Subject: Tracked robot car with an arm

We make teaching robots and sell them to schools through dealers. For programming classes we need a small tracked robot car with a gripping arm and a camera, driven over Wi-Fi. We expect to sell 1,000 a year. It's a middle-priced product: cost matters, but a weak arm would come back to us.

It works indoors on floors and carpet. It should do at least 0.3 m/s, turn on the spot and cross 10 mm door strips. The arm must hold 100 g when stretched out level, without tipping the car. It must also pick things off the floor 80 mm or more ahead of the tracks, and grip anything from a sheet of card to a 100 mm box.

The camera should turn 75° to each side, and tilt 20° down and 45° up. The robot must also sense obstacles and follow a line on the floor. One charge should last a 45-minute lesson.

With the camera level and the arm not counted, please stay within 350 mm long, 270 mm wide and 350 mm high. The mass limit is 3 kg, so that a pupil can carry it. No edge may cut a hand.

Our lessons run on a single-board computer of 85 x 56 mm, with holes on 58 x 49 mm. We also supply a 12.6 V, 1 A lithium charger with a 5.5 x 2.1 mm plug. Both must fit.

We are a sheet-metal shop with a small assembly bench. We can pay for moulds only for pieces up to about 80 mm, and our assemblers use hand tools. Teachers must be able to reach the electronics with a screwdriver and a spanner.

---

The arm decides most of this robot, so I start there. The hard case is 100 g held out level. The hard position is the floor ahead of the tracks, because the arm has to get over the robot's own nose.

**Getting the arm over the nose**

I take an upper arm of 101 mm and a forearm that puts the closed jaw tips about 168 mm beyond the elbow. With the forearm pointing straight down, the elbow must then stand about 170 mm above the floor. If the arm's foot stands on the flat top deck, even at its front edge, the tips of an upright forearm land only some 30 mm ahead of the tracks. Reaching 80 mm would take an almost straight arm, with the jaws at a slant.

So the foot goes on a panel that slopes at 50° between deck and nose. This carries the shoulder axis forward to x = 124.5 mm, counted from a datum near the hull's middle, and 157 mm above the floor. The tips now reach the floor about 100 mm ahead of the tracks.

I leave out a swivel under the arm. The tracks already turn the robot on the spot, and a fifth servo would add mass at the nose and cost.

**What each joint must hold**

My estimates are 140 g for the upper arm, 160 g for the forearm and 220 g for the claw. Stretched level, the shoulder holds 9.81 x (0.14 x 0.03 + 0.16 x 0.115 + 0.22 x 0.195 + 0.1 x 0.25) = 0.89 N m. I rate a hobby servo at a third of its stall torque. An ordinary 2 N m servo gives 0.7 N m and fails. The shoulder therefore gets a 410:1 servo with 3 N m at stall, rated at 1 N m. The elbow needs about 0.37 N m, so the ordinary servo does there, and at the wrist and claw too.

Each pitch joint is a U-shaped fork, 55.5 mm over its legs. One leg is screwed to the servo's horn, and the other turns on a flanged ball bearing. A single plate on the horn would leave the whole arm hanging from one servo output.

At the foot the moment grows to 0.89 + 0.62 x 9.81 x 0.0375 = 1.1 N m. I don't trust 1.5 mm sheet alone with that. A 2 mm backing plate pinches the slope against the fork and runs towards the slope's left flange. I estimate 105 MPa at the foot at the servo's stall, against a yield of 193 MPa, still to be tested.

For tipping, the front road wheel at x = 82 mm is the pivot. The stretched arm gives 0.89 + 0.62 x 9.81 x 0.0425 = 1.15 N m. The rest, at least 2 kg taken at x = 0, gives 2 x 9.81 x 0.082 = 1.6 N m the other way.

**One servo for two jaws**

A servo for each jaw would add 0.062 x 9.81 x 0.17 = 0.10 N m at the shoulder and use up nearly all its margin. Instead one servo drives the upper jaw, and toothed sectors of module 2 carry the lower one with it. The jaws open to 125 mm and close until the tips touch. With friction of 0.6, 100 g needs 0.82 N at each jaw, so 2 x 0.82 x 0.097 = 0.16 N m. The controller holds the claw at about 0.22 N m. The two geared plates are 6061-T6 for the sake of their teeth; the arm's other sheet pieces are 2 mm 5052-H32.

**Tracks**

I buy the track: a model-tank loop of 67 acetal links, 38 mm wide with a 10 mm pitch. Its two rows of guide horns run either side of a 16 mm wheel. Each side has three road wheels, a raised front idler and a top idler. The top idler's axle moves 19 mm in a slot to set the tension. The axles are rigid, since indoor floors don't pay for springs.

A 16-tooth sprocket moves the robot 160 mm a turn, so 150 rpm gives 0.40 m/s. Turning on the spot is the heavy case. With friction of 1 and 128 mm between the end road wheels, each track needs 29 x 0.128 / 4 / 0.188 = 4.9 N. At the sprocket's 25.6 mm radius that is 0.13 N m, and the gear motor gives 0.29 N m loaded. The drive board limits each motor's current, which caps the torque at 0.53 N m.

**A camera that sees past the arm**

On the forearm, a 90 g camera head would add about 0.13 N m at the shoulder. Low on the nose, it would look into the arm. I put it on a raised wing at the rear, 23 mm right of the middle, and set the arm 23 mm left. Two 9 g servos pan and tilt it. The ultrasonic module rides on the pan bracket, two infrared barrels stand on the deck, and the line sensor's eyes hang 14 mm above the floor.

**Making it in a sheet-metal shop**

At 1,000 a year, press tools for so many different panels wouldn't pay. The hull is 1.5 mm 5052-H32, laser cut and folded, with clinch nuts in the cross panels' flanges so that their screws go in from outside. The walls and the wing have brushed edges, and the other metal sheets are tumbled. The fork legs' pivot holes are reamed in line after bending, because a bend can't place two holes on one axis well enough for a bearing.

Moulds go only where sheet is clumsy: the wheel, of which we need 10,000 a year, and six small pieces of the camera head. All are ABS and under 80 mm. The sensor brackets are acrylic, cut by laser and bent hot.

**Leads and supply**

A three-cell pack of 2,200 mAh lies on the floor tray beside the computer, with the drive board stacked above the computer. The arm's leads run in spiral wrap. They are tied at the wrist cradle and the upper fork and clipped on the deck, so a pull never reaches a plug. Loops between these grips serve the shoulder and the elbow, and the claw's lead has a loop of its own for the wrist. The head's leads are gripped at the yoke, at the camera shell and under the wing.

**Assembly and service**

The tray is loaded first, then closed in by the walls and cross panels. Wheels, wing and head follow. The arm is built aside on its slope and lowered in. The deck comes last before the tracks, and its leads are long enough for it to lie beside the open hull while still plugged in. That is also how a teacher gets inside: four deck screws and one clip nut.

**Check against the brief**

- Speed, 0.3 m/s: met at 12 V, 0.40 m/s. At the pack's lowest 9 V only about 0.25 m/s is left under the motor's rated load, so it must be measured there, and a faster motor may be needed.
- Turning on the spot: met, 0.13 N m needed of 0.29 N m. Carpet may grip harder and is to be tested.
- 10 mm strips: clearance met, the walls' lower edges are 13 mm up; the climb is to be tested.
- 100 g stretched level: not shown yet. With the load at the jaw tips the shoulder holds 0.91 N m of 1 N m, on estimated masses and without the leads. The finished arm must be weighed, and its jaws lightened if it passes 1 N m.
- No tipping: met standing still on a level floor by the sum above; to be tested with the arm stopping hard.
- Floor pick-up, 80 mm ahead: met, about 100 mm.
- Grip from card to 100 mm: met, 0 to 125 mm. Thin card and slippery things are to be tested.
- Camera: met, 90° to each side, 25° down and 120° up.
- Obstacles and line: sensors fitted, behaviour to be tested.
- Wi-Fi: radio module fitted, range to be tested.
- 45 minutes: to be tested. The pack's 24 Wh allows a mean of 32 W, but both track motors at their rated 2 A take 44 W, so a lesson's mean draw must be worked out.
- Size: met, about 318 x 241 x 314 mm, over the guard screws and the camera's lead.
- Mass, 3 kg: to be weighed. My first estimate was 2.5 kg, but a full count with the leads may come close to 3 kg.
- Edges: to be inspected on first pieces.
- Computer and charger: met, with posts on 58 x 49 mm and a 5.5 x 2.1 mm socket.
- Moulds and access: met, the longest moulded piece is 62 mm and the deck opens as above.
- Hand tools: to be tried on the wheels' press-fit bearings.
- Price: not costed.

Some weak spots stay open. There is no emergency stop, only the main switch on the tail, and the buyer has yet to say whether that will do. The tracks have no encoders, so distances are judged by time or camera. The jaw gears' backlash lets the lower jaw lag by about 1°. The claw hangs on the wrist servo's output alone, which bends it with about 0.20 N m when the arm is stretched level. If the servo's maker doesn't allow that, the claw needs a bearing of its own. The head servos have plastic gears. Only the controller keeps the camera off the wing and the hood off the pan servo, until end stops are added. The harness bends tightly at the elbow, to a radius of about 18 mm at full stretch, so I'd cycle that joint first.

design.py (build123d, millimetres) builds the pieces and their assembly, and ends with product, the parts list, where each made piece names the folder of its shop programs. Its other words: bodies: what moves as one, the first standing still; joins: how the copies of a body hold; joints: a tree, each at 0 in the pose drawn; couples: gears, screws, belts and cables; rolls: how it runs on the floor; cables: drawn only; order: each copy with the way it comes from, and how far; show: about six seconds of the product at work; along: threaded on before the wire is fixed; yearly: how many are made in a year; spec: the ratings, loads, sizes and flows of such a product; drives: what moves each axis; tools: tool points with their payload. Part 1 of 4:

FILE: design.py
"""Tracked video robot with a four-servo arm, a serrated claw and a pan-tilt camera head."""
import functools
import math

from build123d import *


SIDES = (-1, 1)  # right, left
UP = (Align.CENTER, Align.CENTER, Align.MIN)
DOWN = (Align.CENTER, Align.CENTER, Align.MAX)

# ---- Stock and holes
SHEET = 1.5  # blue hull sheet; every inside bend radius is one thickness
PLATE = 2  # black arm sheet and sprocket discs
FOLD, PLATE_FOLD = 2 * SHEET, 2 * PLATE  # outside bend radii
M2_HOLE, M25_HOLE, M3_HOLE, M6_HOLE = 2.4, 2.9, 3.4, 6.4
M3_CLOSE, M3_WIDE, M3_LOOSE = 3.2, 3.6, 4  # a hole that locates, one that meets a hole beyond a bend, one that meets it beyond two
CLINCH_HOLE, STUD_HOLE = 4.2, 3  # M3 self-clinching nut and stud
SLOT = 3.4  # mounting slots take M3
DRAFT = 1

# ---- Hull
HULL_HALF = 70
INSIDE = HULL_HALF - SHEET
PANEL_HALF = INSIDE - FOLD  # flat half width of a cross panel
DECK_Z, DECK_X, DECK_LIP = 145, (-50, 66), 16
DECK_SCREWS = [(x, s * 61) for s in SIDES for x in (-42, 57)]
LEAD_SLOT_X, LEAD_SLOT = 18, (50, 16)  # the arm's harness and the infrared leads pass the deck here
KEYHOLE_X, KEYHOLE_D, KEYHOLE_NECK = -34, 26, 14  # open to the deck's rear edge
LEDGE_Z, LEDGE_X, LEDGE_LIP = 109, (-128, -49), 19
SHELF_X, SHELF_SCREWS, SHELF_DROP = (-128, -52), (-114, -66), 8.5
SLOPE_FOOT, SLOPE_ANGLE, SLOPE_LENGTH = (100.5, 109.6), 50, 42.5
SLOPE_SCREWS, SLOPE_DROP, SLOPE_SLOT_PITCH, SLOPE_NOTCH = (11, 32), 11.7, 11, (70, 3)
SLOPE_SLOTS, SLOPE_SLOT_END = (33, 42, 33), 2  # from the middle to their right ends; they end at the arm's foot, which stands on whole sheet
NOSE_Z, NOSE_X, NOSE_SCREWS, NOSE_DROP = 107.5, (102.5, 149), (117.5, 130), 8
FRONT_X, FRONT_Z, FRONT_SCREWS, FRONT_DROP = 151.5, (62, 105), (73, 96), 8.5
CHIN_ANGLE, CHIN_LENGTH = 45, 43
LIGHT_Z, LIGHT_SIZE, LIGHT_PITCH = 89, (66, 9, 3), 55
TAIL_FOOT, TAIL_ANGLE, TAIL_LENGTH, TAIL_SCREWS, TAIL_DROP = (-124, 56.5), 45, 33, (5, 26), 8.5
SWITCH_Y, JACK_Y = -30, 30  # on the tail plate
TRAY_Z, TRAY_X = 39, (-88, 118)
GUARD_POSTS, POST_LENGTH = [(-25, 47.5), (60, 47.5), (38.5, 78)], 45
STRUT_Y, STRUT_WIDTH, STRUT_FOOT_X, STRUT_KNEE, STRUT_LIP = 52, 26, -112.5, (-122, 151), 15.5
STRUT_SCREW_Y, STRUT_SCREW_PITCH = 61, 14
WING_X, WING_Z, WING_HALF, WING_WAIST, WING_SLOT_X = -102, 183, 110, 29, 17.5

# ---- Running gear
TRACK_Y, TRACK_WIDTH, TRACK_PITCH, TRACK_LINKS = 94, 38, 10, 67
KNUCKLE_R, GROUSER = 1.75, 2.75  # from the pin's axis
WHEEL_D, WHEEL_WIDTH, WHEEL_WALL = 37, 16, 2.5
BEARING = (6, 19, 6)  # 626: bore, outside, width
WHEEL_SEAT, WHEEL_SEAT_DEPTH, WHEEL_SEAT_CORED = BEARING[1] - 0.06, BEARING[2], 18.4  # bored after moulding
HUB_SPACER_D, WEB_RELIEF, WEB_LEAD_IN = 9, 0.5, 0.4  # the web between the seats centres the spacer and stands clear of the inner rings
AXLE_SPACER = TRACK_Y - WHEEL_WIDTH / 2 - HULL_HALF
SLOT_WASHER = (6.4, 18, 1.6)  # ISO 7093 M6: spans the tension slot under the nut
ROAD_Z = WHEEL_D / 2 + KNUCKLE_R + GROUSER
ROAD_WHEELS = [(-46 + 64 * k, ROAD_Z) for k in range(3)]
FRONT_IDLER, TOP_IDLER, TENSION_SLOT = (128.5, 67), (18.5, 111.5), (97, 116)
WHEELS = [*ROAD_WHEELS, FRONT_IDLER, TOP_IDLER]
SPROCKET, TEETH = (-111, 29.7), 16
PITCH_R = TRACK_PITCH / 2 / math.sin(math.pi / TEETH)
DISC_GAP, DISC_POST_R, DISC_TIP_R, DISC_RING_R = 22, 13.3, 27.2, 18.7
INDEX_D, INDEX_R, INDEX_ANGLE = 2, 19.5, 120  # the hole that lines up the teeth of a pair
MOTOR_PITCH, MOTOR_SHAFT, MOTOR_REACH = 17, 4, 12  # 25 mm gear motor: M3 holes, flatted shaft
COUPLING_Y, COUPLING_D, SHANK_D, SHANK_FLATS, SET_SCREW_AT = 73, 12, 8, 6.5, 4
COUPLING_HUB = TRACK_Y - DISC_GAP / 2 - PLATE - COUPLING_Y
COUPLING_LENGTH = COUPLING_HUB + DISC_GAP + 2 * PLATE - 0.3
COUPLING_BORE, COUPLING_THREAD, COUPLING_CHAMFER = 9, 10, 0.4  # two depths

# ---- Standard servo, 25-tooth spline; z = 0 is the underside of its ears
SERVO_L, SERVO_W, SERVO_UP, SERVO_DOWN = 40.4, 20, 11, 27.5
SERVO_OFFSET = 10.1  # from the middle of the case to the output
EAR_PITCH, EAR_ACROSS, EAR_T, EAR_HOLE = 49.5, 10, 2.5, 4.4
EYELET, EYELET_FLANGE = (3.1, EAR_HOLE - 0.1, EAR_T - 0.2), (6, 0.4)  # bore, outside, length; it centres an M3 screw in the ear and seats its head
SPLINE_D, SPLINE_TOP, HORN_FACE, HORN_D, HORN_CIRCLE = 5.9, 16.5, 18.5, 20, 14

# ---- Arm
ARM_Y, FORK_WIDTH = 23.25, 55.5
BASE_SEAT, BASE_LENGTH, BASE_BREADTH = 21, 49, 25
BASE_SCREWS = [(0, s * 18) for s in SIDES] + [(i * 8, 0) for i in SIDES]  # the pair across the shoulder's axis
BACKING_BREADTH, BACKING_Y = 36, (-26, 39)  # from the middle of the arm's foot; it reaches to the slope's left flange
UPPER_LENGTH, FORK_LENGTH, FORK_BREADTH = 101, 57, 27
UPPER_ANGLE, FORE_ANGLE, JAW_ANGLE = 147.2, 25, 31
PIVOT_BEARING = (3, 8, 4, 11)  # bore, outside, width, flange
PIVOT_INNER, PIVOT_FLANGE_T, PIVOT_SHIM = 4.4, 1, (3, 6, 0.5)  # the shim, DIN 988, holds the outer ring off the cradle
PIVOT_SEAT = PIVOT_BEARING[1] + 0.03  # reamed; the bearing slips in by hand, with retaining compound
CRADLE_RISE, CRADLE_FRONT, CRADLE_BACK = 15, 17, 14.5  # from the bolt circle to the servo's axis, its ears, the back wall
TAB_X = (SERVO_L / 2 + 0.1, 29)  # the tabs locate the servo's case between them
EARS_Y = FORK_WIDTH / 2 - PLATE - HORN_FACE
CRADLE_Y = EARS_Y - CRADLE_FRONT
CLAW_HALF, CHANNEL_HALF, JAW_PIVOT_X = 29, 12, 25
GEAR_MODULE, GEAR_TEETH, GEAR_PRESSURE, GEAR_BACKLASH = 2, 13, 25, 0.45  # sectors that couple the jaws
SECTOR_TEETH = 4
JAW_PIVOT_Z = GEAR_MODULE * GEAR_TEETH / 2
JAW_POSTS, JAW_ROOT_R = [(26, 0.7), (69, 0.5)], 11.5
JAW_BACK = [(21.5, 20), (75.5, 12.5)]
JAW_TIP = [(96.5, -21.5, 3), (93.5, -26.5, 2)]
JAW_BITE, BITE_TEETH, BITE_DEPTH = [(85, -24.5), (54, -0.4), (27, -5.6)], 11, 1.5  # three points of the serrated arc
JAW_BORE, LUG_R = 4.5, 5.8  # the jaws' pivot holes are reamed H7
BUSH_D, BUSH_LENGTH, BUSH_FLANGE, BUSH_BORE, BUSH_CHAMFER = JAW_BORE - 0.04, 2.3, (8, 1), 3.1, 0.2
CLAW_EARS_Y = CLAW_HALF - PLATE - HORN_FACE
CLAW_FRAME_HALF = CLAW_HALF - PLATE - BUSH_FLANGE[1]
CLAW_SERVO_MID = JAW_PIVOT_Z - SERVO_OFFSET
WALL_TOP = CRADLE_RISE + 11  # of a cradle's back wall
TIE_TAB_X, TIE_TAB_ANGLE, TIE_TAB_HEAD = 5, 45, (11, 2.5)  # the T on the wrist cradle's wall that the harness is tied to; it ends short of the driver's way to the screw below
FORK_TIE_AT, FORK_TIE_ANGLE = (10, -10), 35  # the harness is tied to the upper fork's right leg here

# ---- Head; heights are above the wing
HEAD_Y = -23
MICRO_L, MICRO_W, MICRO_UP, MICRO_DOWN, MICRO_OFFSET, MICRO_EAR_PITCH = 22.8, 12.2, 6.8, 15.9, 5.3, 27.8  # 9 g servo
MICRO_SPLINE_D, MICRO_SPLINE_TOP, MICRO_HORN_FACE, MICRO_ARM, MICRO_HUB = 4.8, 13.8, 15.8, (9, 5), 7
FOOT_SIZE, FOOT_SCREW_Y, PEDESTAL, PEDESTAL_EARS = (42, 33, 3), 13, (18, 10), (27, 8.5)
FOOT_SCREWS = [(i * WING_SLOT_X, s * FOOT_SCREW_Y) for i in SIDES for s in SIDES]
PAN_EARS_Z, HORN_SEAT = 21, 2  # HORN_SEAT: plastic under a horn's screw
TILT_AXIS, TILT_EARS_Y, PIVOT_LUG_R = (-24.2, 44.5), 2.8, 5.1
YOKE_HALF, YOKE_WALL, YOKE_SCREWS = 15.3, 2, [(-20, 28), (9.8, 25.5)]
TILT_EARS = [(TILT_AXIS[0] + MICRO_OFFSET + i * MICRO_EAR_PITCH / 2, TILT_AXIS[1]) for i in SIDES]
YOKE_FRONT, YOKE_WINDOW_X, YOKE_WINDOW_Z, YOKE_NOTCHES = 13.2, (-9.5, 6.5), (23.6, 27.6), (-16, 4.5)
POST_LUG_R, POST_LUG_T, POST_GUSSET = 3.2, 1.7, (1.2, 7, 8)  # under the tilt servo's front post; the gusset's thickness, foot and height
YOKE_TIE_Z = 33  # the ledge in the left cheek on which the leads' tie sits
TONGUE_Z, HOLDER_SCREWS = (18.5, 21), [(17.5, s * 4.5) for s in SIDES]
HOOD_HALF, HOOD_INSIDE, HOOD_TOP, HOOD_FRONT, HOOD_SKIRT = 20.6, 17.6, 65.5, 3.5, 50.5
CAMERA_HINGE, HINGE_HALF = (-15.5, 70.5), (10.4, 13.4)
CAMERA_AT, CAMERA_HALF, LENS_D = (-9.5, 104.8), 20, 14
CAMERA_KNUCKLE = (CAMERA_HINGE[0] - CAMERA_AT[0], CAMERA_HINGE[1] - CAMERA_AT[1])
CAMERA_SCREWS, CAMERA_BOSS_SPLIT, CAMERA_BOARD_X = [(-9.8, 6), (-9.8, -14.3), (11.3, -16.8)], 4.5, -4
CAMERA_LEAD_AT, CAMERA_LEAD_FALL, CAMERA_LEAD_D, CAMERA_LEAD_GRIP = (-18, -16.8), 47.5, 3.5, 3  # the shell's halves clamp the lead under the nape
TAPPING_PILOT, PILOT_DEPTH, PIN_D = 1.7, 8, 3
TILT_BOSS, TILT_PIN_LENGTH, TILT_PIN_THREAD = HOOD_INSIDE - 0.4, 8, 3.6  # ISO 2342 M3 x 8
SONAR_Z, SONAR_X, SONAR_PITCH, SONAR_CAN = 44, 19.4, 26, (16, 12)
SONAR_SOCKET = (4.5, 0, 4.5, 10, -6)  # 4-pin PH on the board's back, 8 high with its plug
HOLDER_X, HOLDER_T = 28, 2.5

# ---- Sensors and boards
IR_AT = [(51.5, -39), (47, 62)]  # the arm stands left of the middle, so the left sensor stands further out and looks past it
IR_TOE, IR_HEIGHT, IR_D, IR_SHEET, IR_WIDTH = 22, 34, 17, 3, 26
IR_FRONT, IR_REAR = 17, 24  # the barrel, from the bracket's front face
IR_SCREWS = [[(-11, s * 7.5) for s in SIDES], [(-31, -7.5), (-17, -7.5)]]  # the left foot reaches in past the wall's lip
COMPUTER_X, COMPUTER_POST, STACK_POST, BOARD_T = -27.5, 6, 20, 1.6
COMPUTER_HOLES = [(i * 29, s * 24.5) for i in SIDES for s in SIDES]  # 58 x 49 single-board computer
BOARD_X, BOARD_WIDTH, BOARD_CORNER, BOARD_HOLE = (-56, 44), 96, 3, 2.7  # drive board
PLUGS = {  # the middles of its sockets
    "battery": (36, -41), "switch": (6, -41), "charge": (38.5, -30), "right motor": (-17, -41), "left motor": (-42.5, -41), "computer": (37, 14),
    "shoulder": (27, 2), "elbow": (37, 2), "wrist": (27, -10), "claw": (37, -10), "pan": (27, -17.2), "tilt": (37, -17.2),
    "display": (-48, 44), "voice": (-36.5, 44), "sonar": (-25, 44), "link": (-14.5, 44), "right infrared": (-2, 44), "left infrared": (7.5, 44), "light": (17, 44), "line": (30, 44),
}
BATTERY_X, BATTERY, TIE_X = 50, (56, 70, 19), (36, 64)
SPEAKER_X, SPEAKER_D, SPEAKER_RIM, SPEAKER_GASKET = 98, 36, 2.4, 0.7
LINE_X, LINE_EYE_PITCH, LINE_SCREW_Y, LINE_POST = 76, 23, 45, 20  # its eyes ride 14 mm over the floor
GROMMET_AT, GROMMET = (97, -42), (16, 12, 21, 2)  # hole, bore, flange and its thickness
HARNESS_D, FORE_HARNESS_D, HEAD_LEADS_D = 9, 7, 4.4  # spiral wrap round four leads and round three; the head's three leads side by side
CLIP_BAND, CLIP_LEG = (10, 1.2), 8  # nylon P-clips: width and thickness; from the bore to the screw
CLIP_AT, CLIP_TURN, CLIP_D, CLIP_SPACER = (49, -14), 250, 8, 3  # grips the arm's harness on the deck
HEAD_CLIP_Y, HEAD_CLIP_D = 9, 6  # grips the head's four leads under the wing
TIE_STRAP, TIE_HEAD, TIE_SLOT, TIE_NECK = (2.5, 1), (3.6, 4.7, 5), (2, 3.5), 6  # cable tie 2.5 x 100, its slots and the sheet between them
EDGING_WALL, EDGING_LIP, EDGING_LEG = 0.8, 2.5, 12  # on the front end of the deck's slot, under the harness
WING_EDGING = 40  # on the wing's rear edge, under the head's leads
RADIO_AT, RADIO_POST = (-87, -13), 18
RADIO_HOLES = [(i * 23, s * 22) for i in SIDES for s in SIDES]
AERIALS = [(-38, -14), (-19, -7)]
VOICE_Y, VOICE_POST = 29, 18
VOICE_HOLES = [(i * WING_SLOT_X, s * 11) for i in SIDES for s in SIDES]
DISPLAY_AT = (-72, 32)


# ---- Frames
def polar(radius, degrees):
    return radius * math.cos(math.radians(degrees)), radius * math.sin(math.radians(degrees))


def facing(origin, z_dir, x_dir=None):
    return Plane(origin, x_dir=x_dir, z_dir=z_dir).location


def pitched(x, y, z, degrees):
    """A frame whose x rises by so many degrees."""
    return Pos(x, y, z) * Rot(0, -degrees, 0)


def across(side, x, y, z):
    """A frame y out from the middle on that side, with its z pointing outward."""
    return facing((x, side * y, z), (0, side, 0), (1, 0, 0))


FLIP = Rot(180, 0, 0)
UPRIGHT = Plane.XZ.location  # stands a piece drawn on XY up, its z to the right
SHELF = Pos(0, 0, LEDGE_Z - SHEET)
SLOPE = pitched(SLOPE_FOOT[0], 0, SLOPE_FOOT[1], 180 - SLOPE_ANGLE) * FLIP
NOSE = Pos(0, 0, NOSE_Z)
FRONT = facing((FRONT_X, 0, 0), (1, 0, 0), (0, 0, 1))
TAIL = pitched(TAIL_FOOT[0], 0, TAIL_FOOT[1], TAIL_ANGLE)
TRAY = Pos(0, 0, TRAY_Z) * FLIP
DECK = Pos(0, 0, DECK_Z + SHEET)
WING = Pos(WING_X, 0, WING_Z + SHEET)
IR = [DECK * Pos(at) * Rot(0, 0, s * IR_TOE) for at, s in zip(IR_AT, SIDES)]
COMPUTER = Pos(COMPUTER_X, 0, TRAY_Z + SHEET + COMPUTER_POST)
BOARD = COMPUTER * Pos(0, 0, BOARD_T + STACK_POST)
RADIO = SHELF * Pos(*RADIO_AT, RADIO_POST)
VOICE = WING * Pos(0, VOICE_Y, -SHEET - VOICE_POST) * FLIP

BASE = SLOPE * Pos(BASE_SEAT, -ARM_Y) * FLIP
SHOULDER = (BASE * Pos(0, 0, -BASE_LENGTH)).position
UPPER = pitched(*SHOULDER, UPPER_ANGLE)
ELBOW = (UPPER * Pos(UPPER_LENGTH, 0, 0)).position
FORE = pitched(*ELBOW, FORE_ANGLE)
FORK = UPPER * facing((UPPER_LENGTH - FORK_LENGTH, 0, 0), (-1, 0, 0), (0, 0, 1))
CRADLES = [link * Pos(SERVO_OFFSET, CRADLE_Y, CRADLE_RISE) for link in (UPPER, FORE)]
CRADLES.append(CRADLES[1] * facing((0, 0, 0), (0, 0, -1), (0, 1, 0)))
SERVOS = [cradle * facing((end * SERVO_OFFSET, CRADLE_FRONT, -CRADLE_RISE), (0, 1, 0), (end, 0, 0)) for cradle, end in zip(CRADLES, (-1, -1, 1))]
CLAW = FORE * Pos(SERVO_OFFSET + CRADLE_FRONT + HORN_FACE, CRADLE_Y + SERVO_OFFSET, 2 * CRADLE_RISE)
CLAW_FRAME = CLAW * facing((0, 0, 0), (-1, 0, 0), (0, 0, 1))
SERVOS.append(CLAW * facing((JAW_PIVOT_X, CLAW_EARS_Y, JAW_PIVOT_Z), (0, 1, 0), (0, 0, 1)))
JAWS = [CLAW * pitched(JAW_PIVOT_X, 0, JAW_PIVOT_Z, JAW_ANGLE), CLAW * pitched(JAW_PIVOT_X, 0, -JAW_PIVOT_Z, -JAW_ANGLE) * FLIP]
HORNS = [BASE * across(1, 0, EARS_Y, -BASE_LENGTH), UPPER * across(1, UPPER_LENGTH, EARS_Y, 0), SERVOS[2], JAWS[0] * across(1, 0, CLAW_EARS_Y, 0)]

HEAD = WING * Pos(0, HEAD_Y)
MICROS = [HEAD * Pos(0, 0, PAN_EARS_Z) * FLIP, HEAD * facing((TILT_AXIS[0], TILT_EARS_Y, TILT_AXIS[1]), (0, 1, 0), (-1, 0, 0))]
CAMERA = HEAD * Pos(CAMERA_AT[0], 0, CAMERA_AT[1])
FORK_TIE = across(-1, FORK_TIE_AT[0], FORK_WIDTH / 2, FORK_TIE_AT[1]) * Rot(0, 0, FORK_TIE_ANGLE)  # on the upper fork; the harness runs along its y


def bolt_circle(start=45):
    """The four M3 holes of a servo horn."""
    return [polar(HORN_CIRCLE / 2, start + 90 * k) for k in range(4)]


def in_wall(panel, spots, drop):
    """Where the screws of a cross panel's flange pass the side wall: (x, z)."""
    places = [(panel * Pos(spot, 0, -drop)).position for spot in spots]
    return [(place.X, place.Z) for place in places]


PANEL_SCREWS = {
    "shelf": in_wall(SHELF, SHELF_SCREWS, SHELF_DROP),
    "tail": in_wall(TAIL, TAIL_SCREWS, TAIL_DROP),
    "nose": in_wall(NOSE, NOSE_SCREWS, NOSE_DROP),
    "front": in_wall(FRONT, FRONT_SCREWS, FRONT_DROP),
    "slope": in_wall(SLOPE, SLOPE_SCREWS, SLOPE_DROP),
    "tray": GUARD_POSTS[:2],
}
FOOT_BOLTS = [(STRUT_FOOT_X + i * STRUT_SCREW_PITCH / 2, s * STRUT_SCREW_Y) for s in SIDES for i in SIDES]
WING_BOLTS = [(i * STRUT_SCREW_PITCH / 2, s * STRUT_SCREW_Y) for s in SIDES for i in SIDES]
MOTOR_SCREWS = [(SPROCKET[0] + i * MOTOR_PITCH / 2, SPROCKET[1]) for i in SIDES]


# ---- Sketch and sheet features
def outline(*corners, radius=0):
    """A polygon with rounded corners; a third number is that corner's own radius."""
    with BuildSketch() as shape:
        with BuildLine():
            FilletPolyline(*[c[:2] for c in corners], radius=[c[2] if len(c) > 2 else radius for c in corners], close=True)
        make_face()
    face = shape.face()
    return face if face.normal_at().Z > 0 else -face


def holes(diameter, *spots):
    with Locations(*spots):
        Circle(diameter / 2, mode=Mode.SUBTRACT)


def slots(length, turn, *spots, width=SLOT):
    with Locations(*spots):
        SlotOverall(length, width, rotation=turn, mode=Mode.SUBTRACT)


def bend(outer, start, end, thickness, angle=90):
    """Adds a bend along start to end, an edge of the sheet that lies under the plane outer, on the edge's right.
    Gives the flange's outer face: x along the edge, y from the sharp corner."""
    a, b = outer.from_local_coords(start), outer.from_local_coords(end)
    along, normal = (b - a).normalized(), outer.z_dir
    hinge = Axis(a - normal * 2 * thickness, -along)
    revolve(Face(Wire.make_polygon([a, b, b - normal * thickness, a - normal * thickness])), hinge, angle)
    zero = a - along * along.dot(a - outer.origin) - normal.cross(along) * 2 * thickness * math.tan(math.radians(angle / 2))
    return Plane(Vertex(zero).rotate(hinge, angle).center(), x_dir=along, z_dir=normal.rotate(hinge, angle))


def lip(x0, x1, depth, fold=FOLD, radius=2):
    """A plain flange, from the end of its bend."""
    return outline((x0, fold), (x1, fold), (x1, depth, radius), (x0, depth, radius))


def side_flanges(x0, x1, shape, screws, drop):
    """Both flanges of a cross panel, with the holes for their clinch nuts."""
    with BuildSketch() as flange:
        add(shape)
        holes(CLINCH_HOLE, *[(x, drop) for x in screws])
    extrude(bend(Plane.XY, (x0, PANEL_HALF), (x1, PANEL_HALF), SHEET) * flange.face(), amount=-SHEET)
    mirror(about=Plane.XZ)


def panel(x0, x1):
    return outline((x0, -PANEL_HALF), (x1, -PANEL_HALF), (x1, PANEL_HALF), (x0, PANEL_HALF))


# ---- Hull
@functools.cache
def make_right_wall():
    ledge, deck = LEDGE_Z - FOLD, DECK_Z - FOLD
    scallops = [(x + dx, z, 6) for x, _ in ROAD_WHEELS[::-1] for dx, z in ((20, 22), (12, 13), (-12, 13), (-20, 22))][1:]  # lower edge
    with BuildPart() as wall:
        with BuildSketch():
            add(outline((LEDGE_X[0], ledge, 0), (LEDGE_X[1], ledge, 0), (LEDGE_X[1], ledge - 2, 0.8), (-45, ledge - 2), (-35, 116), (DECK_X[0], 137), (DECK_X[0], deck, 0),
                        (DECK_X[1], deck, 0), (98, 104), (149, 104), (149, FRONT_Z[0]), (120, 33), (104, 33, 6), *scallops,
                        (-90, 22, 6), (-98, 13, 6), (LEDGE_X[0], 13, 14), (LEDGE_X[0], 52.5, 4), (-99, 81.5), (LEDGE_X[0], 94, 3), radius=2))
            add(outline((27, 130, 0.8), (61, 130), (73, 114), (48, 116), radius=1.5), mode=Mode.SUBTRACT)
            add(outline((-72, 55), (-57, 84), (28, 84), (31, 72), (31, 55), radius=3), mode=Mode.SUBTRACT)
            add(outline((52, 84), (97, 84), (97, 74), (86, 54), (46, 54), (46, 70), radius=2), mode=Mode.SUBTRACT)
            add(outline((-90, 92), (-64, 92), (-89, 77), (-83, 86), radius=0.8), mode=Mode.SUBTRACT)
            slots(TENSION_SLOT[1] - TENSION_SLOT[0] + M6_HOLE, 90, (TOP_IDLER[0], sum(TENSION_SLOT) / 2), width=M6_HOLE)
            holes(M6_HOLE, *ROAD_WHEELS, FRONT_IDLER)
            holes(7.4, SPROCKET)  # the gear motor's 7 mm boss
            holes(M3_HOLE, *MOTOR_SCREWS, GUARD_POSTS[2], *PANEL_SCREWS["tray"])
            holes(M3_WIDE, *[spot for name, spots in PANEL_SCREWS.items() if name != "tray" for spot in spots])
        extrude(amount=-SHEET)
        with BuildSketch(bend(Plane.XY, (LEDGE_X[0], ledge), (LEDGE_X[1], ledge), SHEET)):
            add(lip(*LEDGE_X, LEDGE_LIP))
            holes(M3_WIDE, *[(x, HULL_HALF + y) for x, y in FOOT_BOLTS[:2]])
        extrude(amount=-SHEET)
        with BuildSketch(bend(Plane.XY, (DECK_X[0], deck), (DECK_X[1], deck), SHEET)):
            add(lip(*DECK_X, DECK_LIP))
            holes(CLINCH_HOLE, *[(x, HULL_HALF + y) for x, y in DECK_SCREWS[:2]])
        extrude(amount=-SHEET)
    return wall.part


def make_left_wall():
    return mirror(make_right_wall(), about=Plane.XY)


def make_top_deck():
    with BuildPart() as deck:
        with BuildSketch() as sheet:
            with Locations((sum(DECK_X) / 2, 0)):
                RectangleRounded(DECK_X[1] - DECK_X[0] + 2, 2 * (HULL_HALF - FOLD), 2)
            holes(KEYHOLE_D, (KEYHOLE_X, 0))
            with Locations((DECK_X[0], 0)):
                Rectangle(KEYHOLE_D, KEYHOLE_NECK, mode=Mode.SUBTRACT)
            fillet([corner for corner in sheet.vertices() if abs(corner.Y) < KEYHOLE_D / 2 and corner.X < KEYHOLE_X], 1)
            slots(LEAD_SLOT[0], 0, (LEAD_SLOT_X, 0), width=LEAD_SLOT[1])
            slots(28, 0, (0, 41), (0, -41), width=12)
            slots(36, 0, (-10, 19), (-10, -19))
            slots(46, 0, (1, 57), (1, -57))
            slots(34, 90, (-36, 37), (-36, -37), (28, 33), (28, -33))
            slots(84, 90, (59, 0))
            holes(M3_LOOSE, *DECK_SCREWS)
            holes(STUD_HOLE, CLIP_AT)
            holes(M3_HOLE, *[tuple((sensor * Pos(spot)).position)[:2] for sensor, spots in zip(IR, IR_SCREWS) for spot in spots])
        extrude(amount=-SHEET)
    return deck.part


def make_arm_slope():
    with BuildPart() as slope:
        extrude(panel(0, SLOPE_LENGTH), amount=-SHEET)
        side_flanges(0, SLOPE_LENGTH, lip(0, SLOPE_LENGTH, 17), SLOPE_SCREWS, SLOPE_DROP)
        with BuildSketch():
            for k, reach in enumerate(SLOPE_SLOTS, -1):
                with Locations((BASE_SEAT + k * SLOPE_SLOT_PITCH, (reach + SLOPE_SLOT_END) / 2)):
                    SlotOverall(reach - SLOPE_SLOT_END, SLOT, rotation=90)
            with Locations((SLOPE_LENGTH, 0)):
                RectangleRounded(2 * SLOPE_NOTCH[1], SLOPE_NOTCH[0], 2)
            with Locations(*[(BASE_SEAT + x, y - ARM_Y) for x, y in BASE_SCREWS]):
                Circle(M3_CLOSE / 2)
        extrude(amount=-SHEET, mode=Mode.SUBTRACT)
    return slope.part


def make_backing_plate():
    """Under the slope: with the base fork it pinches the sheet, and leads the arm's moment to the slope's flange."""
    with BuildPart() as plate:
        with BuildSketch():
            with Locations((0, sum(BACKING_Y) / 2)):
                RectangleRounded(BACKING_BREADTH, BACKING_Y[1] - BACKING_Y[0], 3)
            holes(M3_HOLE, *BASE_SCREWS)
        extrude(amount=-PLATE)
    return plate.part


def make_nose_deck():
    rear, front, mid = NOSE_X[0], 136.5, 128
    with BuildPart() as nose:
        with BuildSketch():
            add(outline((rear, -PANEL_HALF), (front, -PANEL_HALF), (front, 2 - PANEL_HALF, 0.8), (front + 2, 2 - PANEL_HALF, 0.8), (front + 2, -INSIDE, 1), (NOSE_X[1], -INSIDE, 2),
                        (NOSE_X[1], INSIDE, 2), (front + 2, INSIDE, 1), (front + 2, PANEL_HALF - 2, 0.8), (front, PANEL_HALF - 2, 0.8), (front, PANEL_HALF), (rear, PANEL_HALF)))
            slots(66, 90, (mid - 11.5, 0), (mid + 11.5, 0), width=3)
            slots(44, 90, (mid, 26), (mid, -26), width=3)
            slots(29, 0, (mid, 56), (mid, -56), width=3)
        extrude(amount=-SHEET)
        side_flanges(rear, front, lip(rear, front, 14), NOSE_SCREWS, NOSE_DROP)
    return nose.part


def make_front_plate():
    setback = FOLD * math.tan(math.radians(CHIN_ANGLE / 2))
    knee, low, high = FRONT_Z[0] + setback, FRONT_Z[0] + 5, FRONT_Z[1] - 3
    with BuildPart() as front:
        with BuildSketch():
            add(outline((knee, -PANEL_HALF), (FRONT_Z[1], -PANEL_HALF, 1), (FRONT_Z[1], PANEL_HALF, 1), (knee, PANEL_HALF)))
            holes(12.5, (83.7, 52), (83.7, -52))
            slots(68, 90, (73.7, 0))
            with Locations((LIGHT_Z, 0)):
                RectangleRounded(6, 46, 0.8, mode=Mode.SUBTRACT)  # the lamps' window
            holes(M3_HOLE, *[(LIGHT_Z, s * LIGHT_PITCH / 2) for s in SIDES])
        extrude(amount=-SHEET)
        with BuildSketch(bend(Plane.XY, (knee, -PANEL_HALF), (knee, PANEL_HALF), SHEET, CHIN_ANGLE)):
            add(lip(-PANEL_HALF, PANEL_HALF, CHIN_LENGTH, setback))
            slots(42, 0, (0, 22.5), width=3)
            with Locations((0, 32.5)):
                RectangleRounded(46, 6.5, 0.8, mode=Mode.SUBTRACT)
            holes(3, (27, 32.5), (-27, 32.5))
        extrude(amount=-SHEET)
        side_flanges(low, high, lip(low, high, 13.5), FRONT_SCREWS, FRONT_DROP)
    return front.part


def make_rear_shelf():
    with BuildPart() as shelf:
        extrude(panel(*SHELF_X), amount=-SHEET)
        side_flanges(*SHELF_X, lip(*SHELF_X, 14), SHELF_SCREWS, SHELF_DROP)
        with BuildSketch():
            with Locations(*FOOT_BOLTS):
                Circle(M3_LOOSE / 2)
            with Locations(*[(RADIO_AT[0] + x, RADIO_AT[1] + y) for x, y in RADIO_HOLES]):
                Circle(M3_HOLE / 2)
            with Locations(*[(COMPUTER_X + x + 4, y) for x, y in COMPUTER_HOLES[:2]]):
                SlotCenterToCenter(8, 8)  # lets a driver down to the drive board's rear screws
            with Locations((-120, 0)):
                SlotOverall(84, SLOT, rotation=90)
            with Locations(RADIO_AT):
                SlotOverall(28, 12, rotation=90)
        extrude(amount=-SHEET, mode=Mode.SUBTRACT)
    return shelf.part


def make_tail_plate():  # carries the main switch and the charge socket
    with BuildPart() as tail:
        extrude(panel(0, TAIL_LENGTH), amount=-SHEET)
        side_flanges(0, TAIL_LENGTH, lip(0, TAIL_LENGTH, 14), TAIL_SCREWS, TAIL_DROP)
        with BuildSketch():
            with Locations((TAIL_LENGTH / 2, SWITCH_Y)):
                Rectangle(13, 19.2)  # cut-out of a 21 x 15 rocker switch
            with Locations((TAIL_LENGTH / 2, JACK_Y)):
                Circle(4.1)  # M8 socket
        extrude(amount=-SHEET, mode=Mode.SUBTRACT)
    return tail.part


def make_floor_tray():
    with BuildPart() as tray:
        extrude(panel(*TRAY_X), amount=-SHEET)
        side_flanges(*TRAY_X, lip(*TRAY_X, 14), [x for x, _ in PANEL_SCREWS["tray"]], GUARD_POSTS[0][1] - TRAY_Z)
        with BuildSketch():
            with Locations(*[(COMPUTER_X + x, y) for x, y in COMPUTER_HOLES]):
                Circle(M25_HOLE / 2)
            with Locations(*[(LINE_X, s * LINE_SCREW_Y) for s in SIDES]):
                Circle(M3_HOLE / 2)
            with Locations(*[(x, s * (BATTERY[1] / 2 + 1.2)) for x in TIE_X for s in SIDES]):
                SlotOverall(7, 2.6)
            with Locations((SPEAKER_X, 0)), GridLocations(5.5, 0, 4, 1):
                SlotOverall(24, 3, rotation=90)
            with Locations((COMPUTER_X, 0)), GridLocations(9, 0, 5, 1):
                SlotOverall(36, 4, rotation=90)  # air for the computer
            with Locations((GROMMET_AT[0], -GROMMET_AT[1])):
                Circle(GROMMET[0] / 2)  # the line sensor's lead
        extrude(amount=-SHEET, mode=Mode.SUBTRACT)
    return tray.part


def make_side_guard():
    with BuildPart() as guard:
        with BuildSketch():
            add(outline((-1.5, 93.5), (53, 93.5), (110, 76), (110, 45.5), (85.5, 23), (62, 23), (58, 28), (33, 28), (29.5, 23), (5, 23), (1.5, 28), (-30, 28), (-33.5, 23),
                        (-60, 23), (-64, 28), (-74.5, 28), (-74.5, 47), radius=1.5))
            with Locations((17, 58)):
                RectangleRounded(51, 6.6, 0.8, mode=Mode.SUBTRACT)
            holes(3, (-12, 58), (46, 58))
            with Locations((-58, 35), (6.5, 35)):
                add(outline((-2.5, 0), (24, 0), (26.5, 7.5), (0, 7.5), radius=0.8), mode=Mode.SUBTRACT)
            with Locations((86, 58), (101.5, 58)):
                add(outline((0, 0), (-17.5, 17.5), (-23.5, 17.5), (-6, 0), (-23.5, -17.5), (-17.5, -17.5), radius=0.8), mode=Mode.SUBTRACT)
            holes(M3_WIDE, *GUARD_POSTS)
        extrude(amount=SHEET / 2, both=True)
    return guard.part


@functools.cache
def make_left_strut():
    half, low, high = STRUT_WIDTH / 2, LEDGE_Z + FOLD, WING_Z - FOLD
    with BuildPart() as strut:
        with BuildSketch():
            add(outline((STRUT_FOOT_X - half, low), (STRUT_FOOT_X + half, low), (STRUT_KNEE[0] + half, STRUT_KNEE[1], 3), (WING_X + half, high - 1.5, 1), (WING_X + half, high),
                        (WING_X - half, high), (WING_X - half, high - 1.5, 1), (STRUT_KNEE[0] - half, STRUT_KNEE[1], 3)))
        extrude(amount=-SHEET)
        for x, z, way in ((STRUT_FOOT_X, low, -1), (WING_X, high, 1)):
            with BuildSketch(bend(Plane.XY, (x - way * half, z), (x + way * half, z), SHEET)):
                add(lip(way * x - half, way * x + half, STRUT_LIP))
                holes(M3_HOLE, *[(way * x + i * STRUT_SCREW_PITCH / 2, STRUT_SCREW_Y - STRUT_Y) for i in SIDES])
            extrude(amount=-SHEET)
    return strut.part


def make_right_strut():
    return mirror(make_left_strut(), about=Plane.XY)


def make_wing():
    quarter = [(WING_WAIST, 22), (45, 62), (42, WING_HALF - 8), (36, WING_HALF), (24, WING_HALF), (12, 68)]
    half = quarter + [(-x, y) for x, y in quarter[::-1]]
    with BuildPart() as wing:
        with BuildSketch():
            add(outline(*half, *[(-x, -y) for x, y in half], radius=2))
            slots(106, 90, (WING_SLOT_X, 0), (-WING_SLOT_X, 0))
            for i in SIDES:
                for s in SIDES:
                    slots(34, 90 - i * s * 12, (i * 31, s * 81))
            holes(M3_LOOSE, *WING_BOLTS)
            holes(8, (0, HEAD_Y))  # reaches the pan horn's screw
        extrude(amount=-SHEET)
    return wing.part


def make_light_diffuser():
    with BuildPart() as diffuser:
        with BuildSketch():
            RectangleRounded(LIGHT_SIZE[1], LIGHT_SIZE[0], 2)
            holes(M3_HOLE, *[(0, s * LIGHT_PITCH / 2) for s in SIDES])
        extrude(amount=LIGHT_SIZE[2])
    return diffuser.part


def sensor_bracket(screws):
    half, fold = IR_WIDTH / 2, 2 * IR_SHEET
    with BuildPart() as bracket:
        with BuildSketch():
            add(outline((-half, fold), (half, fold), (half, IR_HEIGHT), (-half, IR_HEIGHT)))
            with Locations((0, IR_HEIGHT)):
                Circle(half)
            holes(IR_D + 0.3, (0, IR_HEIGHT))
            with Locations((0, 14.5)):
                RectangleRounded(14, 14, 4, mode=Mode.SUBTRACT)
        extrude(amount=-IR_SHEET)
        with BuildSketch(bend(Plane.XY, (half, fold), (-half, fold), IR_SHEET)):
            add(lip(-half, half, 6 - screws[0][0], fold, 3))
            holes(M3_HOLE, *[(-y, -x) for x, y in screws])
        extrude(amount=-IR_SHEET)
    return bracket.part


def make_right_sensor_bracket():
    return sensor_bracket(IR_SCREWS[0])


def make_left_sensor_bracket():
    return sensor_bracket(IR_SCREWS[1])


# ---- Running gear
def make_wheel(bored=True):
    """z = 0 is the inner face, from which it is cored out."""
    rim, hub, floor = WHEEL_D / 2, BEARING[1] / 2, WHEEL_WIDTH - WHEEL_WALL
    web, waist = WHEEL_SEAT_DEPTH + WEB_RELIEF, HUB_SPACER_D / 2 + 0.25
    with BuildPart() as wheel:
        with BuildSketch():
            Circle(rim)
        extrude(amount=WHEEL_WIDTH, taper=DRAFT)
        fillet(wheel.edges().sort_by(Axis.Z)[-1], 0.6)
        extrude(wheel_pockets(), amount=floor, taper=0.6, mode=Mode.SUBTRACT)
        with BuildSketch(Plane.XZ):
            mouth, foot = (WHEEL_SEAT / 2, WHEEL_SEAT / 2) if bored else (WHEEL_SEAT_CORED / 2 + 0.08, WHEEL_SEAT_CORED / 2)
            seat = [(0, 0), (hub + 0.5, 0), (mouth, hub + 0.5 - mouth), (foot, WHEEL_SEAT_DEPTH)]  # a lead-in, then the seat of a 626 bearing; the wheel is captive between its two
            seat += [(hub - 1.4, WHEEL_SEAT_DEPTH), (hub - 1.5, web)]  # the outer ring's shoulder
            guide = [(waist + 0.05, web), (waist, WHEEL_WIDTH - web - WEB_LEAD_IN), (waist + WEB_LEAD_IN, WHEEL_WIDTH - web)]
            Polygon(*seat, *guide, *[(r, WHEEL_WIDTH - z) for r, z in seat[::-1]], align=None)
        revolve(axis=Axis.Z, mode=Mode.SUBTRACT)
    return wheel.part


def wheel_pockets():
    with BuildSketch() as pockets:
        Circle(WHEEL_D / 2 - WHEEL_WALL)
        Circle(BEARING[1] / 2 + WHEEL_WALL - 0.3, mode=Mode.SUBTRACT)
        with PolarLocations(WHEEL_D / 4, 6):
            Rectangle(WHEEL_D / 2, 1.3, mode=Mode.SUBTRACT)
    return pockets.sketch


def make_sprocket_disc():
    root = PITCH_R - KNUCKLE_R - 0.4
    with BuildSketch() as windows:
        Circle(DISC_RING_R)
        RegularPolygon(DISC_RING_R + 3.5, 3, mode=Mode.SUBTRACT)
        fillet(windows.vertices(), 1)
    with BuildPart() as disc:
        with BuildSketch():
            Circle(root)
            with PolarLocations(0, TEETH):
                add(outline((root - 1, -3.4), (DISC_TIP_R, -1.5, 1), (DISC_TIP_R, 1.5, 1), (root - 1, 3.4)))
            add(windows.sketch, mode=Mode.SUBTRACT)
            holes(M3_CLOSE, *[polar(DISC_POST_R, 120 * k) for k in range(3)])
            holes(INDEX_D, polar(INDEX_R, INDEX_ANGLE))
            add(shank_section(0.25), mode=Mode.SUBTRACT)
        extrude(amount=PLATE / 2, both=True)
    return disc.part


def shank_section(play=0):
    with BuildSketch() as section:
        Circle((SHANK_D + play) / 2)
        Rectangle(2 * SHANK_D, SHANK_FLATS + play, mode=Mode.INTERSECT)
    return section.sketch


def make_coupling():
    with BuildPart() as coupling:
        Cylinder(COUPLING_D / 2, COUPLING_HUB, align=UP)
        Cylinder(SHANK_D / 2, COUPLING_LENGTH, align=UP)
        chamfer(coupling.edges().filter_by(GeomType.CIRCLE).group_by(Axis.Z)[0] + coupling.edges().group_by(Axis.Z)[-1], COUPLING_CHAMFER)
        with Locations(*[(0, s * (SHANK_FLATS / 2 + 1), COUPLING_HUB) for s in SIDES]):
            Box(SHANK_D, 2, COUPLING_LENGTH, align=UP, mode=Mode.SUBTRACT)
        with BuildSketch(Plane.XZ):
            bore = MOTOR_SHAFT / 2 + 0.01
            Polygon((0, 0), (bore + 0.3, 0), (bore, 0.3), (bore, COUPLING_BORE), (1.9, COUPLING_BORE), (1.9, COUPLING_BORE + 1), (0, COUPLING_BORE + 2.1), align=None)
            tapped = COUPLING_LENGTH - COUPLING_THREAD
            Polygon((0, tapped - 4), (1.65, tapped - 3), (1.65, tapped), (2, tapped), (2, COUPLING_LENGTH), (0, COUPLING_LENGTH), align=None)  # M4
        revolve(axis=Axis.Z, mode=Mode.SUBTRACT)
        with Locations(facing((0, 0, SET_SCREW_AT), (0, 1, 0))):
            Cylinder(1.5, COUPLING_D, align=UP, mode=Mode.SUBTRACT)  # M3 set screw
    return coupling.part


@functools.cache
def track_pins():
    """The pins of one track, (x, z), from the sprocket forward along the floor."""
    flat = WHEEL_D / 2 + KNUCKLE_R
    wrap = math.hypot(flat, TRACK_PITCH / 2)
    rounds = [(complex(*SPROCKET), PITCH_R), (complex(*ROAD_WHEELS[0]) - 5, flat), (complex(*ROAD_WHEELS[2]) + 2, flat), (complex(*FRONT_IDLER), wrap), (complex(*TOP_IDLER), wrap)]
    leaves = [math.degrees(math.atan2((b - a).imag, (b - a).real) - math.acos((r - q) / abs(b - a))) for (a, r), (b, q) in zip(rounds, rounds[1:] + rounds[:1])]
    path = []
    for k, (centre, radius) in enumerate(rounds):
        turn = (leaves[k] - leaves[k - 1]) % 360
        path += [centre + complex(*polar(radius, leaves[k - 1] + turn * i / 120)) for i in range(121)]
    path, pitch = path[52:] + path + path[:1], TRACK_PITCH
    for _ in range(5):  # the play in the pins takes up what the idler's slot leaves
        pins = path[:1]
        for a, b in zip(path, path[1:]):
            while abs(b - pins[-1]) >= pitch and len(pins) <= TRACK_LINKS:
                way = (b - a) / abs(b - a)
                last = (pins[-1] - a) / way
                pins.append(a + way * (last.real + math.sqrt(pitch**2 - last.imag**2)))
        pitch -= ((pins[-1] - pins[0]) / (pins[1] - pins[0])).real * pitch / TRACK_LINKS
    return [(p.real, p.imag) for p in pins[:-1]]


def sprocket_turn():
    x, z = track_pins()[0]
    return math.degrees(math.atan2(z - SPROCKET[1], x - SPROCKET[0])) - 180 / TEETH


def track_link():
    """Half a link is drawn, then mirrored; its pins lie at x = 0 and one pitch on, and z points to the wheels."""
    edge, mid, disc = TRACK_WIDTH / 2, TRACK_PITCH / 2, (DISC_GAP + PLATE) / 2
    with BuildPart() as link:
        with Locations((mid, edge / 2, KNUCKLE_R)):
            Box(TRACK_PITCH - 4.2, edge, 2.75, align=DOWN)
        for x, way, y0, y1 in ((0, 1, 0, 8), (0, 1, 15.7, edge), (TRACK_PITCH, -1, 8.3, 15.4)):
            with BuildSketch(Plane.XZ.offset(-y1)):
                with Locations((x, 0)):
                    add(outline((-way * KNUCKLE_R, KNUCKLE_R, 1.7), (way * 2.5, KNUCKLE_R), (way * 2.5, -1), (way * 1.5, -1), (way * 0.8, -GROUSER), (-way * 0.8, -GROUSER), (-way * KNUCKLE_R, -0.4)))
            extrude(amount=y1 - y0)
        with Locations((mid, disc, 0)):
            Box(TRACK_PITCH - 2 * KNUCKLE_R, PLATE + 1, 10, mode=Mode.SUBTRACT)  # the sprocket's window
        with BuildSketch(Plane.XZ.offset(-WHEEL_WIDTH / 2 - 0.4)):
            add(outline((mid - 2.4, 1), (mid + 2.4, 1), (mid + 1.5, 7.5, 1), (mid - 1.5, 7.5, 1)))  # guide horn
        extrude(amount=-1.8)
        with Locations(*[(mid, y, -1) for y in (3, 9.3, edge - 2)]):
            Box(TRACK_PITCH - 4.2, 1, 1.1, align=DOWN)  # tread ribs
        with Locations(facing((0, 0, 0), (0, 1, 0))):
            Cylinder(0.75, edge, align=UP)  # pin
        mirror(about=Plane.XZ)
    return link.part


def make_track_chain():
    """The pinned loop of a 1:16 model tank, as it is sold."""
    pins = track_pins()
    with BuildPart() as track:
        with Locations(*[pitched(a[0], 0, a[1], math.degrees(math.atan2(b[1] - a[1], b[0] - a[0]))) for a, b in zip(pins, pins[1:] + pins[:1])]):
            add(track_link())
    return track.part

# ---- Arm
def fork(length, breadth, lightening, web_holes, web_centre):
    """A U-bracket: its web's outer face on z = 0, its legs down to the joint's axis."""
    half, flat = breadth / 2, FORK_WIDTH / 2 - PLATE_FOLD
    with BuildPart() as bracket:
        with BuildSketch():
            Rectangle(breadth, 2 * flat)
        extrude(amount=-PLATE)
        with BuildSketch(bend(Plane.XY, (-half, flat), (half, flat), PLATE)):
            add(lip(-half, half, length, PLATE_FOLD, 0))
            with Locations((0, length)):
                Circle(half)
                holes(PIVOT_SEAT, (0, 0))
                holes(M3_CLOSE, *bolt_circle(0))
            holes(M3_CLOSE, *[(0, length - d) for d in lightening])
        extrude(amount=-PLATE)
        mirror(about=Plane.XZ)
        with BuildSketch():
            Circle(web_centre / 2)
            with Locations(*web_holes):
                Circle(M3_CLOSE / 2)
        extrude(amount=-PLATE, mode=Mode.SUBTRACT)
    return bracket.part


def make_base_fork():
    return fork(BASE_LENGTH, BASE_BREADTH, (16.5, 34), BASE_SCREWS, 7)


def make_upper_fork():
    with BuildPart() as bracket:
        add(fork(FORK_LENGTH, FORK_BREADTH, (20.5, 39.5), bolt_circle(), 6))
        with BuildSketch(Plane(FORK_TIE)):  # a slot and a notch for the harness's tie
            for side, width in zip(SIDES, (TIE_SLOT[0], 3 * TIE_SLOT[0])):
                with Locations((side * (TIE_NECK + width) / 2, 0)):
                    RectangleRounded(width, TIE_SLOT[1], 0.4)
        extrude(amount=-PLATE, mode=Mode.SUBTRACT)
    return bracket.part


def ear_tabs(middle, edge, rise):
    """The two tabs that a servo's ears are screwed to."""
    for end in SIDES:
        x0, x1 = sorted(middle + end * x for x in TAB_X)
        with BuildSketch() as tab:
            add(lip(x0, x1, rise + SERVO_W / 2, PLATE_FOLD))
            holes(M3_CLOSE, *[(middle + end * EAR_PITCH / 2, rise + s * EAR_ACROSS / 2) for s in SIDES])
        extrude(bend(Plane.XY, (x0, edge), (x1, edge), PLATE) * tab.face(), amount=-PLATE)


def servo_cradle(bolt_hole):
    front, back, half = CRADLE_FRONT - PLATE_FOLD, PLATE_FOLD - CRADLE_BACK, SERVO_W
    side = [(TAB_X[0], front - 2, 1), (TAB_X[0], front), (TAB_X[1], front), (TAB_X[1], back + 3, 2), (half, back + 3, 1), (half, back)]
    with BuildPart() as cradle:
        with BuildSketch():
            add(outline(*side, *[(-c[0], *c[1:]) for c in side[::-1]]))
            holes(4, (0, 0))
            holes(bolt_hole, *bolt_circle())
            holes(8, (15, 2), (-15, 2))
        extrude(amount=-PLATE)
        ear_tabs(0, front, CRADLE_RISE)
        with BuildSketch(bend(Plane.XY, (half, back), (-half, back), PLATE)):
            add(lip(-half, half, WALL_TOP, PLATE_FOLD))
            holes(CLINCH_HOLE, (SERVO_OFFSET, CRADLE_RISE))
            with Locations((-SERVO_OFFSET - 1, CRADLE_RISE + 0.5)):
                holes(2.4, (0, 0), *[polar(6, 90 * k) for k in range(4)])
        extrude(amount=-PLATE)
    return cradle.part


def make_pitch_cradle():
    """Of the shoulder and of the elbow: clinch nuts lie under the servo, where no spanner goes."""
    return servo_cradle(CLINCH_HOLE)


def make_wrist_cradle():
    wall = Plane((0, -CRADLE_BACK, 0), x_dir=(-1, 0, 0), z_dir=(0, -1, 0))
    root, neck, (width, length) = PLATE_FOLD * math.tan(math.radians(TIE_TAB_ANGLE / 2)), TIE_NECK / 2, TIE_TAB_HEAD
    head = root + TIE_SLOT[1]
    side = [(neck, root), (neck, head, 0.4), (width / 2, head, 1), (width / 2, head + length, 1)]
    with BuildPart() as cradle:
        add(servo_cradle(M3_CLOSE))
        with BuildSketch(bend(wall, (TIE_TAB_X - neck, WALL_TOP), (TIE_TAB_X + neck, WALL_TOP), PLATE, TIE_TAB_ANGLE)), Locations((TIE_TAB_X, 0)):
            add(outline(*side, *[(-c[0], *c[1:]) for c in side[::-1]]))
        extrude(amount=-PLATE)
    return cradle.part


def make_angle_bracket():
    """Joins the shoulder's cradle to the upper fork; z = 0 is the face away from the cradle, x = 0 the fork's web."""
    y0, y1, bolts = CRADLE_Y - 11, 11, SERVO_OFFSET + FORK_LENGTH - UPPER_LENGTH
    with BuildPart() as angle:
        with BuildSketch():
            add(outline((bolts - 11, y0, 6), (-PLATE_FOLD, y0), (-PLATE_FOLD, y1), (bolts - 11, y1, 6)))
            with Locations((bolts, CRADLE_Y)):
                holes(6, (0, 0))
                holes(M3_CLOSE, *bolt_circle())
        extrude(amount=-PLATE)
        with BuildSketch(bend(Plane.XY, (-PLATE_FOLD, y1), (-PLATE_FOLD, y0), PLATE)):
            add(lip(-y1, -y0, CRADLE_RISE + PLATE + 11, PLATE_FOLD, 6))
            with Locations((0, CRADLE_RISE + PLATE)):
                holes(6, (0, 0))
                holes(M3_CLOSE, *bolt_circle())
        extrude(amount=-PLATE)
    return angle.part


def make_claw_frame():
    flat, tabs, mid = CLAW_FRAME_HALF - PLATE_FOLD, CLAW_EARS_Y - PLATE_FOLD, CLAW_SERVO_MID
    back, inner = 21.5, TAB_X[0] - 2
    side = [(back, -flat), (back, -flat + 6, 1), (TAB_X[1], -flat + 6, 2), (TAB_X[1], tabs), (TAB_X[0], tabs), (TAB_X[0], tabs - 2, 0.9), (inner, tabs - 2, 0.9)]
    lug = (mid - inner, mid + inner)
    with BuildPart() as frame:
        with BuildSketch():
            add(outline(*[(mid + c[0], *c[1:]) for c in side], (lug[1], flat), (lug[0], flat), *[(mid - c[0], *c[1:]) for c in side[::-1]]))
            holes(6.4, (0, 0))
            holes(M3_CLOSE, *bolt_circle())
        extrude(amount=-PLATE)
        ear_tabs(mid, tabs, JAW_PIVOT_X)
        with BuildSketch(bend(Plane.XY, (mid + back, -flat), (mid - back, -flat), PLATE)):
            add(lip(-mid - back, back - mid, JAW_PIVOT_X + 11, PLATE_FOLD, 4))
            holes(STUD_HOLE, *[(s * JAW_PIVOT_Z, JAW_PIVOT_X) for s in SIDES])
        extrude(amount=-PLATE)
        with BuildSketch(bend(Plane.XY, (lug[0], flat), (lug[1], flat), PLATE)):  # the lower jaw's far pivot
            add(outline((lug[0], PLATE_FOLD), (lug[1], PLATE_FOLD), (lug[1], 2 * PLATE_FOLD, 2), (3, 13, 8), (LUG_R - JAW_PIVOT_Z - 1.5, JAW_PIVOT_X + 3.5), (lug[0], JAW_PIVOT_X)))
            with Locations((-JAW_PIVOT_Z, JAW_PIVOT_X)):
                Circle(LUG_R)
            holes(STUD_HOLE, (-JAW_PIVOT_Z, JAW_PIVOT_X))
        extrude(amount=-PLATE)
    return frame.part


def jaw_bite():
    """The serrated edge, from the tip to the root."""
    arc = Edge.make_three_point_arc(*JAW_BITE)
    spots = [arc.position_at(k / (2 * BITE_TEETH)) for k in range(2 * BITE_TEETH + 1)]
    spots = [p + (p - arc.arc_center).normalized() * (k % 2 * BITE_DEPTH - 0.4) for k, p in enumerate(spots)]
    return [(p.X, p.Y, 1) for p in spots]


def jaw_outline(root):
    with BuildSketch() as jaw:
        add(outline((0, 0), polar(root, 100), (7, 11.5, 4), (*JAW_BACK[0], 2), (*JAW_BACK[1], 2), *JAW_TIP, *jaw_bite(), (21, -7, 4), (11, -8, 4), polar(root, -60)))
        Circle(root)
        holes(M3_CLOSE, *JAW_POSTS)
    return jaw.sketch


def gear_tooth():
    pitch = GEAR_MODULE * GEAR_TEETH / 2
    base = pitch * math.cos(math.radians(GEAR_PRESSURE))

    def flank(radius, side):
        roll = [math.tan(a) - a for a in (math.radians(GEAR_PRESSURE), math.acos(min(base / radius, 1)))]
        return polar(radius, side * math.degrees(math.pi / 2 / GEAR_TEETH - GEAR_BACKLASH / 4 / pitch + roll[0] - roll[1]))

    radii = (base, pitch, pitch + 0.9 * GEAR_MODULE)
    with BuildSketch() as tooth:
        with BuildLine():
            for side in SIDES:
                ThreePointArc(*[flank(r, side) for r in radii])
            Line(flank(radii[2], -1), flank(radii[2], 1))
            Polyline(flank(base, -1), flank(pitch - 2 * GEAR_MODULE, -1), flank(pitch - 2 * GEAR_MODULE, 1), flank(base, 1))
        make_face()
    return tooth.sketch


def geared_jaw(behind):
    """behind: how many pitches its first tooth lies behind the line between the pivots."""
    with BuildSketch() as jaw:
        add(jaw_outline(JAW_PIVOT_Z - 1.25 * GEAR_MODULE))
        with PolarLocations(0, SECTOR_TEETH, start_angle=-90 - JAW_ANGLE - behind * 360 / GEAR_TEETH, angular_range=SECTOR_TEETH * 360 / GEAR_TEETH):
            add(gear_tooth())
    return jaw.sketch


def make_jaw_plate():
    with BuildPart() as plate:
        with BuildSketch():
            add(jaw_outline(JAW_ROOT_R))
            holes(JAW_BORE, (0, 0))
        extrude(amount=PLATE / 2, both=True)
    return plate.part


def make_driven_jaw_plate():
    with BuildPart() as plate:
        with BuildSketch():
            add(geared_jaw(1))
            holes(6.4, (0, 0))
            holes(M3_CLOSE, *bolt_circle())
        extrude(amount=PLATE / 2, both=True)
    return plate.part


def make_idle_jaw_plate():
    with BuildPart() as plate:
        with BuildSketch():
            add(geared_jaw(1.5))
            holes(JAW_BORE, (0, 0))
        extrude(amount=PLATE / 2, both=True)
    return plate.part


def make_jaw_channel():
    """The two inner serrated plates of a jaw, bent from one blank."""
    heel, toe = Vector(JAW_BACK[0]), Vector(JAW_BACK[1])
    along = (toe - heel).normalized()
    inward = Vector(along.Y, -along.X) * PLATE_FOLD
    start, end = [tuple(p + inward)[:2] for p in (heel + along * 16, toe - along * 1)]
    face, (x, y) = Plane.XY.offset(CHANNEL_HALF), JAW_POSTS[0]
    with BuildPart() as channel:
        with BuildSketch(face):
            add(outline((x - 4.5, y + 4, 3), (start[0], start[1] - 3, 1), start, end, (end[0], end[1] - 1.5, 1), (80, 5.1, 2), *JAW_TIP, *jaw_bite(), (x - 4.5, y - 7.2, 1.5)))
            holes(M3_CLOSE, *JAW_POSTS)
        extrude(amount=-PLATE)
        back, x0, x1 = bend(face, start, end, PLATE), along.dot(Vector(start)), along.dot(Vector(end))
        extrude(back * lip(x0, x1, CHANNEL_HALF, PLATE_FOLD, 0), amount=-PLATE)
        mirror(about=Plane.XY)
        with BuildSketch(back), Locations(*[((x0 + x1) / 2 + i * 9, CHANNEL_HALF) for i in SIDES]):
            Circle(3)
        extrude(amount=-PLATE, mode=Mode.SUBTRACT)
    return channel.part


def make_jaw_bush():
    with BuildPart() as bush:
        Cylinder(BUSH_FLANGE[0] / 2, BUSH_FLANGE[1], align=UP)
        Cylinder(BUSH_D / 2, BUSH_FLANGE[1] + BUSH_LENGTH, align=UP)
        chamfer(bush.edges().sort_by(Axis.Z)[-1], BUSH_CHAMFER)
        Cylinder(BUSH_BORE / 2, BUSH_FLANGE[1] + BUSH_LENGTH, align=UP, mode=Mode.SUBTRACT)
    return bush.part


# ---- Head
def foot_rooms():
    """The hollow for the horn's screw, and a window under each of the pedestal's ears."""
    seat, (span, width) = PAN_EARS_Z - MICRO_HORN_FACE, PEDESTAL_EARS
    window = Face.make_rect(width + 0.8, 7)
    return [Solid.make_cone(5.5, 5.4, seat - HORN_SEAT), *[Solid.extrude_taper(Pos(0, s * (span / 2 - 3)) * window, (0, 0, seat), DRAFT) for s in SIDES]]


def make_pan_foot():
    seat = PAN_EARS_Z - MICRO_HORN_FACE
    with BuildPart() as foot:
        with BuildSketch():
            RectangleRounded(*FOOT_SIZE[:2], 3.5)
        extrude(amount=FOOT_SIZE[2], taper=DRAFT)
        with BuildSketch():
            Circle(PEDESTAL[0] / 2)
        extrude(amount=PEDESTAL[1], taper=DRAFT)
        with BuildSketch(Plane.XY.offset(seat)):
            RectangleRounded(*PEDESTAL_EARS, 2, rotation=90)
        extrude(amount=PEDESTAL[1] - seat, taper=DRAFT)
        with BuildSketch(Plane.XY.offset(seat + 1.2)):
            Circle(PEDESTAL[0] / 2 - 2)
        extrude(amount=PEDESTAL[1], taper=-DRAFT, mode=Mode.SUBTRACT)
        with BuildSketch(Plane.XY.offset(seat)):
            SlotOverall(2 * MICRO_ARM[0] + 0.6, MICRO_ARM[1] + 0.2, rotation=90)  # keys the horn
            Circle(MICRO_HUB / 2 + 0.1)
        extrude(amount=PEDESTAL[1], taper=-0.6, mode=Mode.SUBTRACT)
        add(foot_rooms(), mode=Mode.SUBTRACT)
        with BuildSketch():
            Circle(M2_HOLE / 2)
            with Locations(*FOOT_SCREWS):
                Circle(M25_HOLE / 2)
        extrude(amount=seat, mode=Mode.SUBTRACT)
    return foot.part


def pilot_hole(align=UP):
    """The cored hole for a 2.2 mm screw for plastics."""
    ends = (TAPPING_PILOT / 2 + 0.045, TAPPING_PILOT / 2 - 0.045)
    Cone(*(ends if align == UP else ends[::-1]), PILOT_DEPTH, align=align, mode=Mode.SUBTRACT)


def yoke_rooms():
    """The hollow of a yoke half, and the pan servo's pocket in it."""
    rear, front = -MICRO_OFFSET - MICRO_L / 2 - 0.3, MICRO_L / 2 - MICRO_OFFSET + 0.3
    low, high, ear = PAN_EARS_Z - EAR_T - 0.08, PAN_EARS_Z + 0.08, 4.8
    hollow = outline((rear - 0.4, 23), (front + 0.4, 23), (front + 0.4, 30), (18, 30), (18, 56), (-40, 56), (-40, 34), (rear - 0.4, 34))
    pocket = outline((rear, 9), (front, 9), (front, low), (front + ear, low), (front + ear, high), (front, high), (front, 25), (rear, 25), (rear, high), (rear - ear, high), (rear - ear, low), (rear, low))
    return [Solid.extrude_taper(hollow, (0, 0, YOKE_HALF - YOKE_WALL), DRAFT), Solid.extrude_taper(pocket, (0, 0, MICRO_W / 2 + 0.05), 0.6)]
